Hi, we keep hearing from water labs that cleaning up samples before analysis takes too long. I'd like us to make a small throwaway solid-phase extraction cartridge. They push a sample through with a syringe, or draw it through on a vacuum manifold. The cartridge holds back the positively charged ions, and a second liquid releases them into a clean vessel. It should hold at least 0.1 milliequivalent from samples between pH 3 and 7. It'll see water, methanol and ethanol at 15 to 30 °C, is used once and needn't be sterile.

It has to fit what's on their benches, which is Luer slip to ISO 80369-7. The inlet takes a syringe tip: 6% taper, mouth 4.270 to 4.315 mm, at least 7.5 mm deep. The outlet goes into a stopcock: 6% taper, end 3.925 to 3.990 mm, at least 7.5 mm long. Manifolds are crowded, so please stay within 35 mm long and 18 mm across. When clean it should need no more than 0.2 bar at 3 mL/min. Dirty samples clog, though, and people lean on the plunger, so it must take 8 bar without leaking or coming apart.

Nothing in it may bleed into the sample, and no packing may wash out. It gets posted around, so the packing has to arrive tight, and users want to see it through the side. We expect to sell 500,000 a year and need to make them for about 40 cents each, everything included.

The designer's answer:

**What has to be trapped, and in what**

The ions are positive, so the bed needs negative groups that keep their charge down to pH 3. Weak carboxylic groups lose much of theirs there; sulfonic acid groups don't. They can sit on polymer beads or on silica. Polymer beads swell and shrink between water and alcohol, which would loosen or jam a closed bed. Bonded silica keeps its volume and stands pH 2 to 8, so I take that.

At an expected 0.5 meq/g, 0.1 meq needs 0.2 g. I fill 0.25 g, which takes about 0.40 mL.

Grain size follows from the flow limit. At 3 mL/min the liquid moves at 0.75 mm/s through a 9.2 mm bore. With 45 µm grains and 40% voids, the Kozeny-Carman formula gives about 0.02 bar over a 6 mm bed. Grains of 10 µm would need about 20 times that, over the 0.2 bar allowed.

**Short and wide, or long and thin**

The two Luer cones use 15.4 mm of the length. Everything except the bed comes to 24.4 mm, so a 35 mm cartridge leaves at most 10.6 mm for the bed and a bore of about 6.9 mm. That works, but it nearly halves the frit area that dirt can clog.

At the other limit, an 18 mm cap leaves a bore of about 11.8 mm and a bed only 3.7 mm high. A 0.3 mm unevenness in the powder is then 8% of its depth, and pressure lifts the cap with 109 N at 10 bar.

I settle between them: a 9.2 mm bore and a 6.0 mm bed, π × 4.6² × 6 = 399 mm³. The cartridge comes out 30.4 mm long and 15.4 mm across.

**Closing it without glue or rubber**

The powder has to go in through an open mouth, so there are two shells: a cup with the outlet, and a cap with the inlet. I size the joint for 10 bar, a quarter above the brief. Pressure on the bore at the seal lifts the cap with 1 MPa × π × 4.65² = 68 N.

A welded cap would hold well, but it adds a welding cycle and a weld check to every piece. An O-ring adds a part and another material that touches the sample. At 40 cents I want neither, so the cap presses on in one stroke, and sealing and holding are separate jobs.

- **Seal.** A hollow spigot on the cap is 0.1 mm larger than the bore, and 0.02 to 0.2 mm at the tolerance limits. The two grip fully over 0.85 mm, just above the upper frit. Pressure inside the spigot pushes it outward against the bore.
- **Hold.** Friction can't be trusted with 68 N when the grip may be only 0.02 mm. A lip inside the cap's skirt therefore snaps under a bead on the cup and catches 0.3 mm deep. The holding faces stand 30° to the axis, so as drawn they hold the cap on the cup's rim without play; at the tolerance limits 0.09 mm can open. A square shoulder would resist pulling better, but it would leave play and wouldn't strip from a mould.

**Keeping the powder in and tight**

Two discs of sintered porous polyethylene enclose the bed. Their 20 µm pores are smaller than the 45 µm grains. Both are the same 9.35 × 1 mm disc. The drafted bore squeezes the lower one by about 0.2 mm and the upper by about 0.1 mm, which closes the path along the wall.

On a flat floor, the lower disc would drain only over the outlet hole, 7% of its face. Instead, the floor falls 0.3 mm from a closed ring under the disc's rim to the outlet, and six ribs 0.6 mm wide carry the disc. A little over half its face is then open.

The height of the packing varies. A 3% error in the dose alone moves the top by 0.18 mm. A rigid cap would either leave a gap or fail to close, so six ribs in the spigot end in narrow crush edges, which sink 0.3 mm into the upper disc. The lip carries this push too, an estimated 45 N on top of the 68 N. The edges still touch when the packing is 0.3 mm low, and the cap still seats when it is 0.3 mm high. Between the edges, liquid spreads over the disc. The coned ceiling above leads air back to the inlet.

**Plastic and tooling for half a million**

Both shells are unpigmented medical polypropylene. It stands water and both alcohols, lets the white packing show, and is soft enough to snap. At this volume, injection moulding in multi-cavity tools is the clear choice.

- **Cup.** The bore has 0.5° of draft and the outside 1.3°.  The outlet narrows from 2.4 to 2.2 mm toward its end, so one core forms both bore and outlet.
- **Cap.** The lip is an undercut on the core. It must stretch from 12.5 to 13.1 mm to come off, which is 4.8%. Warm polypropylene takes about 5%, so this limits the catch to 0.3 mm. At the lip's lower limit it is 5.2%, so a moulding trial must prove it. Two slides form the waisted inlet boss.
- **Luer cones.** Polypropylene shrinks about 1.6%, or 0.07 mm on the 4.29 mm mouth, while the standard's band is only 0.045 mm wide. The steel is lapped until mouldings pass the gauges. No parting line crosses either cone.

The frits are bought punched from sheet, and the sorbent in bulk.

**Putting it together**

Everything goes in from above:

1. Stand the cup in a nest that carries its floor.
2. Press in the lower frit.
3. Pour in the powder and vibrate it level.
4. Press the upper frit lightly onto the bed.
5. Press on the cap until it snaps.

**Check against the brief**

- **Capacity, 0.1 meq:** to be tested. I expect 0.25 g × 0.5 meq/g = 0.125 meq.
- **pH 3 to 7:** met; the sorbent stands 2 to 8.
- **Release by a second liquid:** to be tested. Water or alcohol alone won't do it; the buyer must name a salt or acid within pH 2 to 8.
- **Liquids and 15 to 30 °C:** met; the materials suit water and both alcohols from 5 to 40 °C.
- **Luer sizes:** met as designed. The outlet is 3.96 mm at its end and 7.8 mm long, of which 7.5 mm lies clear of the root's radius; the inlet is 4.29 mm at its mouth and 7.6 mm deep. Holding the bands depends on the lapped steel, and the outlet's length has almost no margin, so the tip must be lengthened slightly.
- **35 × 18 mm:** met, at 30.4 × 15.4 mm.
- **0.2 bar at 3 mL/min:** to be tested. I estimate 0.03 bar with the frits.
- **8 bar:** to be tested for leaks and burst, and for air drawn in under vacuum. At 10 bar the cup's wall carries 1 MPa × 4.57 / 1.32 = 3.5 MPa. Under pressure alone, the worst spot is the corner of the cap's snap groove, at an estimated 13 MPa against a yield of about 30. With the bed's push that is roughly 13 × 113 / 68 = 22 MPa; how far the lip then spreads, against 0.25 mm of catch at the limits, must be worked out.
- **Nothing bleeding into the sample:** to be tested. Only polypropylene, polyethylene and bonded silica touch it.
- **No packing washed out:** to be tested, since broken grains under 20 µm could pass.
- **Tight after posting:** to be tested. The crush edges cover ±0.3 mm of packing height, but at the low end they only just touch, so dose and frit thickness need limits that keep some push.
- **Packing visible:** to be checked on mouldings, through walls of 1.3 to 1.4 mm.
- **40 cents:** not costed. Two mouldings, one frit size and a pressed-on cap serve it, but parts, sorbent and assembly need quotes.

Three weak spots remain:

- **Side load.** With the outlet in a stopcock, 5 N sideways at the inlet puts 5 × 25 / 7.1 = 18 MPa into the tip. A long syringe on top must not be levered; whether a stand can carry it is still to be asked.
- **Slip joints.** A well-made joint holds about 25 N, so it blows off near 20 bar, and sooner if it was pushed on lightly. Users should keep a hand on the cap.
- **Seal ageing.** Polypropylene relaxes under constant strain, so the leak test must include stored cartridges.

design.py (build123d, millimetres) builds the pieces and their assembly, and ends with product, the parts list, where each made piece names the folder of its shop programs. Its other words: bodies: what moves as one, the first standing still; joins: how the copies of a body hold; order: each copy with the way it comes from, and how far; stands: false if it is held, hung or bolted down; yearly: how many are made in a year; spec: the ratings, loads, sizes and flows of such a product; tolerances: datums, sizes and fits that matter, by piece.

FILE: design.py
"""Small in-line solid-phase extraction cartridge: a 0.4 mL bed between two frits, Luer slip at both ends."""
from math import pi, radians, tan

from build123d import *


# Luer slip cones to ISO 80369-7
LUER_TAPER = 0.06  # on the diameter
TIP_D = 3.96  # male cone, at its end
SOCKET_D = 4.29  # female cone, at its mouth
LUER_EDGE_R = 0.2
LUER_SEAT = round((SOCKET_D - TIP_D) / LUER_TAPER, 1)  # how far two cones go together before they touch

# Both mouldings; all heights run from the end of the tip
CORNER_R = 0.3
BLEND_R = 0.5
LEAD_IN = 0.3  # at the bore's mouth and the lip
DRAFT = 0.5  # of the bore, the spigot's sealing face and its ribs
RIBS = 6  # behind each frit
RIB_T = 0.6

# Body
TIP_L = 7.8
OUTLET_D = 2.2
OUTLET_TOP_D = 2.4
FLOOR_Z = 7.9  # at the wall; the underside falls toward the tip
CUP_D = 11.7  # at the floor
CUP_DRAFT = 1.3
BORE_D = 9.2  # halfway up the bed
SEAL_Z = 18.6  # top of the band in which the spigot seals
MOUTH_D = 9.8  # the bore flares above the seal
RIM_Z = 22.1
SEAT_Z = 9.3
SEAT_R = 0.7  # between floor and wall; the lower frit's porous rim is pinched tight in it
LEDGE_W = 0.8  # from the wall: a closed ring under that rim
SUMP_DEPTH = 0.3  # the floor falls from the ledge to the outlet
FLOOR_RIB_DRAFT = 30
GATE_Z = 19.1
GATE_D = 0.9
GATE_PIP = 0.15

# Snap: a bead round the body's rim and a lip inside the cap's skirt
BEAD_D = 13.1
BEAD_Z = 21.3  # lower edge of its crest
BEAD_LAND = 0.25
BEAD_TOP_D = 12.4  # where its lead-in cone starts
CATCH = 0.3  # under 5% of stretch, so that the cap strips off its core
CATCH_ANGLE = 30  # of the holding faces, from the axis; they draw the cap down onto the rim without play
LIP_D = BEAD_D - 2 * CATCH
LIP_LAND = 0.25
SNAP_R = 0.2  # on the crests of bead and lip

# Packing
FRIT_GRIP = 0.15  # the draft makes it about 0.2 at the lower frit and 0.1 at the upper
FRIT_D = BORE_D + FRIT_GRIP
FRIT_T = 1.0
BED_H = 6.0
BED_Z = SEAT_Z + FRIT_T
BED_MID = BED_Z + BED_H / 2
PACKING_TOP = BED_Z + BED_H + FRIT_T
SQUEEZE = 0.3  # the cap's crush edges sink so far into the porous upper frit, and can sink as far again

# Cap
SKIRT_D = 15.4
SKIRT_DRAFT = 1.0
SKIRT_Z = 20.3
DECK_Z = 23.2
PAD_D = 10.6  # at its foot
PAD_TOP_D = 9.6
PAD_H = 0.5
BOSS_ROOT_D = 6.9
BOSS_WAIST_D = 6.3
BOSS_WAIST_Z = 28.0
BOSS_TOP_D = 6.6
HEIGHT = 30.4
SPIGOT_Z = PACKING_TOP + SQUEEZE  # its end
SPIGOT_GRIP = 0.1  # it is so much larger than the bore
SPIGOT_CHAMFER = 0.15
SPIGOT_BORE_D = 6.6  # at its end
SPIGOT_DRAFT = 1.0  # inside
CEILING_Z = 22.8  # where the socket opens into the spigot
VAULT_Z = 22.3  # the ceiling at the spigot's wall; air rises along its cone to the inlet
RIB_EYE_D = 2.4  # left open between the spigot's ribs
RIB_ROOT_R = 0.25
CRUSH_D = 8.6  # over the ribs' crush edges
CRUSH_LAND = 0.25  # width of their ends
CRUSH_Z = PACKING_TOP - SQUEEZE


def slope(degrees):
    return tan(radians(degrees))


def cup_r(z):
    """Outside radius of the cup at height z."""
    return CUP_D / 2 + (z - FLOOR_Z) * slope(CUP_DRAFT)


def bore_r(z):
    """Radius of the bore at height z."""
    return BORE_D / 2 + (z - BED_MID) * slope(DRAFT)


def spigot_r(z):
    """Outside radius of the spigot at height z."""
    return bore_r(z) + SPIGOT_GRIP / 2


def catch_z(r):
    """Height of the snap's holding faces at radius r."""
    return BEAD_Z - (BEAD_D / 2 - r) / slope(CATCH_ANGLE)


def corners(section, *points):
    """The corners of a half section at these (r, z)."""
    return [section.vertices().sort_by_distance((r, z, 0))[0] for r, z in points]


def make_body():
    ledge_r, neck_r = bore_r(SEAT_Z) - LEDGE_W, cup_r(BEAD_Z)
    tip_end, tip_root = (TIP_D / 2, 0), ((TIP_D + LUER_TAPER * TIP_L) / 2, TIP_L)
    heel, neck = (CUP_D / 2, FLOOR_Z), (neck_r, catch_z(neck_r))
    bead_foot, crest, bead_top = (BEAD_D / 2, BEAD_Z), (BEAD_D / 2, BEAD_Z + BEAD_LAND), (BEAD_TOP_D / 2, RIM_Z)
    bore_foot, drain = (bore_r(SEAT_Z), SEAT_Z), (OUTLET_TOP_D / 2, SEAT_Z - SUMP_DEPTH)
    with BuildPart() as body:
        with BuildSketch(Plane.XZ) as section:
            Polygon(
                (OUTLET_D / 2, 0), tip_end, tip_root,  # male Luer cone, ISO 80369-7
                heel, neck,  # cup
                bead_foot, crest, bead_top,  # snap bead
                (MOUTH_D / 2 + LEAD_IN, RIM_Z), (MOUTH_D / 2, RIM_Z - LEAD_IN),  # mouth
                (bore_r(SEAL_Z), SEAL_Z), bore_foot,  # bore
                (ledge_r, SEAT_Z), drain,  # ledge and sump
                align=None)
            fillet(corners(section, tip_end), LUER_EDGE_R)
            fillet(corners(section, tip_root, neck, bead_top, drain), CORNER_R)
            fillet(corners(section, bead_foot, crest), SNAP_R)
            fillet(corners(section, heel), BLEND_R)
            fillet(corners(section, bore_foot), SEAT_R)
        revolve(axis=Axis.Z)
        # Ribs carry the lower frit over the sump, so that its face drains
        start_r = OUTLET_TOP_D / 2 + CORNER_R
        with BuildSketch(Plane.XY.offset(SEAT_Z)):
            with PolarLocations((start_r + ledge_r) / 2, RIBS):
                Rectangle(ledge_r - start_r, RIB_T)
        extrude(amount=-SUMP_DEPTH - CORNER_R / 2, taper=-FLOOR_RIB_DRAFT)
        # Gate pip, clear of snap and seal; as moulded, a stub of the gate stands beyond it, level with the bead
        with BuildSketch(Plane.YZ.offset(-cup_r(GATE_Z))):
            with Locations((0, GATE_Z)):
                Circle(GATE_D / 2)
        extrude(amount=GATE_PIP, both=True)
    return body.part


def spigot_ribs():
    # The ribs back the upper frit; their crush edges take up the scatter of dose and frits and keep the bed pressed
    root_t = RIB_T + 2 * (CEILING_Z - SPIGOT_Z) * slope(DRAFT)
    eye_h = CEILING_Z - CRUSH_Z
    with BuildPart() as rib:
        with BuildSketch(Plane.YZ):
            Polygon((0, CRUSH_Z), (CRUSH_LAND / 2, CRUSH_Z), (RIB_T / 2, SPIGOT_Z), (root_t / 2, CEILING_Z), (0, CEILING_Z), align=None)
            mirror(about=Plane.YZ)
        extrude(amount=CRUSH_D / 2)
        with Locations((0, 0, CRUSH_Z + eye_h / 2)):
            Cone(RIB_EYE_D / 2 + eye_h * slope(DRAFT), RIB_EYE_D / 2, eye_h, mode=Mode.SUBTRACT)
    return PolarLocations(0, RIBS) * rib.part


def make_cap():
    pad_z, seal_foot = DECK_Z + PAD_H, SPIGOT_Z + SPIGOT_CHAMFER
    mouth, throat = (SOCKET_D / 2, HEIGHT), ((SOCKET_D - LUER_TAPER * (HEIGHT - CEILING_Z)) / 2, CEILING_Z)
    vault = (SPIGOT_BORE_D / 2 - (VAULT_Z - SPIGOT_Z) * slope(SPIGOT_DRAFT), VAULT_Z)
    spigot_root, groove_top, groove_foot = (spigot_r(RIM_Z), RIM_Z), (BEAD_D / 2, RIM_Z), (BEAD_D / 2, BEAD_Z)
    lip_top, lip_foot = (LIP_D / 2, catch_z(LIP_D / 2)), (LIP_D / 2, catch_z(LIP_D / 2) - LIP_LAND)
    shoulder = (SKIRT_D / 2 - (DECK_Z - SKIRT_Z) * slope(SKIRT_DRAFT), DECK_Z)
    pad_foot, pad_edge = (PAD_D / 2, DECK_Z), (PAD_TOP_D / 2, pad_z)
    boss_root, boss_top = (BOSS_ROOT_D / 2, pad_z), (BOSS_TOP_D / 2, HEIGHT)
    ribs = spigot_ribs()
    with BuildPart() as cap:
        with BuildSketch(Plane.XZ) as section:
            with BuildLine():
                Polyline(
                    boss_top, mouth, throat,  # female Luer cone, ISO 80369-7
                    vault, (SPIGOT_BORE_D / 2, SPIGOT_Z),  # hollow spigot
                    (spigot_r(seal_foot) - SPIGOT_CHAMFER, SPIGOT_Z), (spigot_r(seal_foot), seal_foot), spigot_root,  # plug seal
                    groove_top, groove_foot, lip_top, lip_foot, (LIP_D / 2 + LEAD_IN, SKIRT_Z),  # snap groove and lip
                    (SKIRT_D / 2, SKIRT_Z), shoulder, pad_foot, pad_edge, boss_root)  # skirt, deck and pad
                ThreePointArc(boss_root, (BOSS_WAIST_D / 2, BOSS_WAIST_Z), boss_top)  # waisted inlet boss
            make_face()
            fillet(corners(section, mouth, boss_top), LUER_EDGE_R)
            fillet(corners(section, spigot_root, groove_foot, shoulder), CORNER_R)
            fillet(corners(section, lip_top, lip_foot), SNAP_R)
            fillet(corners(section, vault, groove_top, pad_foot, pad_edge, boss_root), BLEND_R)
        revolve(axis=Axis.Z)
        add(ribs)
        fillet(cap.edges(Select.NEW).filter_by_position(Axis.Z, seal_foot, CEILING_Z, inclusive=(False, False)), RIB_ROOT_R)
    return cap.part


def make_frit():
    """A disc of sintered porous polyethylene, at its size before it is pressed in."""
    with BuildPart() as frit:
        with BuildSketch():
            Circle(FRIT_D / 2)
        extrude(amount=FRIT_T)
    return frit.part


def make_sorbent():
    """The room that one dose of powder fills between the frits."""
    with BuildPart() as sorbent:
        with BuildSketch():
            Circle(bore_r(BED_Z))
        extrude(amount=BED_H, taper=-DRAFT)
    return sorbent.part


if __name__ == "__main__":
    frit = make_frit()
    assembly = Compound(children=[
        Location((0, 0, 0)) * make_body(),  # Body-1
        Location((0, 0, SEAT_Z)) * frit,  # Frit-1
        Location((0, 0, BED_Z)) * make_sorbent(),  # Sorbent-1
        Location((0, 0, BED_Z + BED_H)) * frit,  # Frit-2
        Location((0, 0, 0)) * make_cap(),  # Cap-1
    ])

NATURAL_PP = "#c4c8ca translucent clear plastic"
UP = [0, 0, 1]
RATED_BAR = 10  # of the housing; a hand or a clamp keeps the slip cones together while it is under pressure
CAP_LIFT = round(RATED_BAR / 10 * pi * bore_r(SEAL_Z) ** 2)  # newtons that the snap carries at that pressure
GRAMS = 1.7
WEIGHT = GRAMS * 0.01  # newtons
ON_SKIRT = [SKIRT_D / 2, 0, (SKIRT_Z + DECK_Z) / 2]
ON_CUP = [cup_r(BED_MID), 0, BED_MID]
ON_RIM = [(MOUTH_D + BEAD_TOP_D) / 4, 0, RIM_Z]
ON_BORE = [bore_r(PACKING_TOP), 0, PACKING_TOP]
ON_SEAL = [spigot_r(SEAL_Z), 0, SEAL_Z]
ON_LEDGE = [bore_r(SEAT_Z) - (SEAT_R + LEDGE_W) / 2, 0, SEAT_Z]
ON_SPIGOT_END = [0, (SPIGOT_BORE_D + CRUSH_D) / 4, SPIGOT_Z]
ON_BEAD = [BEAD_D / 2, 0, BEAD_Z + BEAD_LAND / 2]
ON_LIP = [LIP_D / 2, 0, catch_z(LIP_D / 2) - LIP_LAND / 2]
ON_TIP = [(TIP_D + LUER_TAPER * LUER_SEAT) / 2, 0, LUER_SEAT]
ON_SOCKET = [TIP_D / 2, 0, HEIGHT - LUER_SEAT]
BORE_BAND = [-0.05, 0.04]
SPIGOT_BAND = [-0.04, 0.05]  # which leaves 0.02 to 0.2 of interference
SNAP_BAND = [-0.05, 0.05]  # on bead and lip
# Both cones are held to the standard's bands by lapping their steel until the mouldings pass its gauges
TIP_BAND = [-0.035, 0.03]  # ISO 80369-7: 3.925 to 3.990 at the end
SOCKET_BAND = [-0.02, 0.025]  # ISO 80369-7: 4.270 to 4.315 at the mouth
STACK_BAND = 0.05  # on the heights of the ledge and the spigot's end, from the rim
POLISH = 0.4  # Ra of the faces that seal
TIP_PULL = 35  # newtons that the tip's root bears when a tight joint is pulled apart
LUER_PUSH = 27.5  # newtons that a slip joint is made with, under a quarter turn, ISO 80369-7
LUER_HOLD = 25  # newtons that it then holds, ISO 80369-7
WEDGE = 0.4  # how far the cones tighten after they touch
LUER_HOME = LUER_SEAT + WEDGE
PUSH_ON = [[0, 0], [LUER_SEAT, 0.3], [LUER_HOME, LUER_PUSH]]
PULL_OFF = [[LUER_HOME, LUER_HOLD], [LUER_SEAT, 0.3], [0, 0]]

product = {
    "name": "Solid-phase extraction cartridge, 0.4 mL, Luer slip",
    "yearly": 500000,
    "pieces": {
        "Body": {"folder": "body", "material": "PP medical", "finish": NATURAL_PP},
        "Cap": {"folder": "cap", "material": "PP medical", "finish": NATURAL_PP},
        "Frit": {"bought": "sintered porous PE filter frit 9.35 x 1, 20 micron pores", "material": "UHMW-PE", "finish": "white plastic", "grams": 0.04},
        "Sorbent": {"bought": "ion exchange sorbent powder, sulfonic acid on porous silica, 45 micron", "material": "silica gel powder", "finish": "white", "grams": 0.25},
    },
    "bodies": {"cartridge": ["Body-1", "Frit-1", "Sorbent-1", "Frit-2", "Cap-1"]},
    "joins": [
        ["Frit-1", "Body-1", "press"],
        ["Frit-2", "Body-1", "press"],
        ["Cap-1", "Body-1", "snap"],  # the rim stops the cap, and the lip carries the pressure and the bed's preload
        ["Cap-1", "Body-1", "press"],  # the spigot's end seals in the bore
    ],
    "order": [
        {"put": ["Body-1"]},
        {"put": ["Frit-1"], "from": UP, "travel": 16},
        {"put": ["Sorbent-1"], "from": UP, "travel": 15},  # a loose powder, poured in and vibrated level
        {"put": ["Frit-2"], "from": UP, "travel": 8},
        {"put": ["Cap-1"], "from": UP, "travel": 8},
    ],
    "stands": False,
    "tolerances": {
        "Body": {"datums": [ON_RIM, ON_BORE],
                 "features": [{"at": ON_BORE, "size": BORE_BAND, "ra": POLISH}, {"at": ON_TIP, "size": TIP_BAND, "ra": POLISH},
                              {"at": ON_BEAD, "size": SNAP_BAND}, {"at": ON_LEDGE, "place": STACK_BAND}]},
        "Cap": {"datums": [ON_RIM, ON_SEAL],
                "features": [{"at": ON_SEAL, "size": SPIGOT_BAND, "ra": POLISH}, {"at": ON_SOCKET, "size": SOCKET_BAND, "ra": POLISH},
                             {"at": ON_LIP, "size": SNAP_BAND}, {"at": ON_SPIGOT_END, "place": STACK_BAND}]},
    },
    "spec": {
        "size": [SKIRT_D, SKIRT_D, HEIGHT],
        "grams": GRAMS,
        "mates": [["Body-1", "luer male"], ["Cap-1", "luer female"]],
        "wetted": ["Body-1", "Cap-1", "Frit-1", "Frit-2", "Sorbent-1"],
        "meets": ["water", "methanol", "ethanol"],
        "range_c": [5, 40],
        "bar": RATED_BAR,
        "loads": [{"in": "Body-1", "bar": RATED_BAR}, {"in": "Cap-1", "bar": RATED_BAR},
                  {"on": "Cap-1", "newtons": CAP_LIFT, "way": UP, "at": [0, 0, CEILING_Z]},
                  {"on": "Body-1", "newtons": TIP_PULL, "way": [0, 0, -1], "at": [0, 0, 0]}],
        # The bore is that of inlet and outlet; between them the liquid runs in pores and between the ribs
        "flows": [{"of": "water", "bar": RATED_BAR, "in": [0, 0, HEIGHT - 1], "out": [0, 0, 1], "bore": 2}],
        "acts": [
            {"act": "lift", "mate": "bench", "from": 0, "to": 50, "grip": "Cap-1", "at": ON_SKIRT, "hold": "bench",
             "by": ["weight"], "curve": [[0, WEIGHT], [50, WEIGHT]], "source": "worked"},
            {"act": "luer slip, inlet onto the syringe", "mate": "luer male", "from": 0, "to": LUER_HOME, "grip": "Cap-1", "at": ON_SKIRT,
             "hold": "syringe", "by": [["Cap-1", "luer male"]], "curve": PUSH_ON, "source": "worked"},
            {"act": "luer slip, outlet into the stopcock", "mate": "luer female", "from": 0, "to": LUER_HOME, "grip": "Body-1", "at": ON_CUP,
             "hold": "stopcock", "by": [["Body-1", "luer female"]], "curve": PUSH_ON, "source": "worked"},
            # The thumb moves the plunger of the user's syringe, while the fingers keep the cap on it
            {"act": "syringe plunger", "mate": "syringe 5 ml", "from": 0, "to": 44, "grip": "Cap-1", "at": ON_SKIRT, "hold": "syringe",
             "by": ["back pressure", "plunger friction"], "curve": [[0, 0], [0.5, 7], [2, 5], [43, 5], [44, 8]], "source": "usual values"},
            {"act": "luer slip, inlet off the syringe", "mate": "luer male", "from": LUER_HOME, "to": 0, "grip": "Cap-1", "at": ON_SKIRT,
             "hold": "syringe", "by": [["Cap-1", "luer male"]], "curve": PULL_OFF, "source": "worked"},
            {"act": "luer slip, outlet out of the stopcock", "mate": "luer female", "from": LUER_HOME, "to": 0, "grip": "Body-1", "at": ON_CUP,
             "hold": "stopcock", "by": [["Body-1", "luer female"]], "curve": PULL_OFF, "source": "worked"},
        ],
    },
}
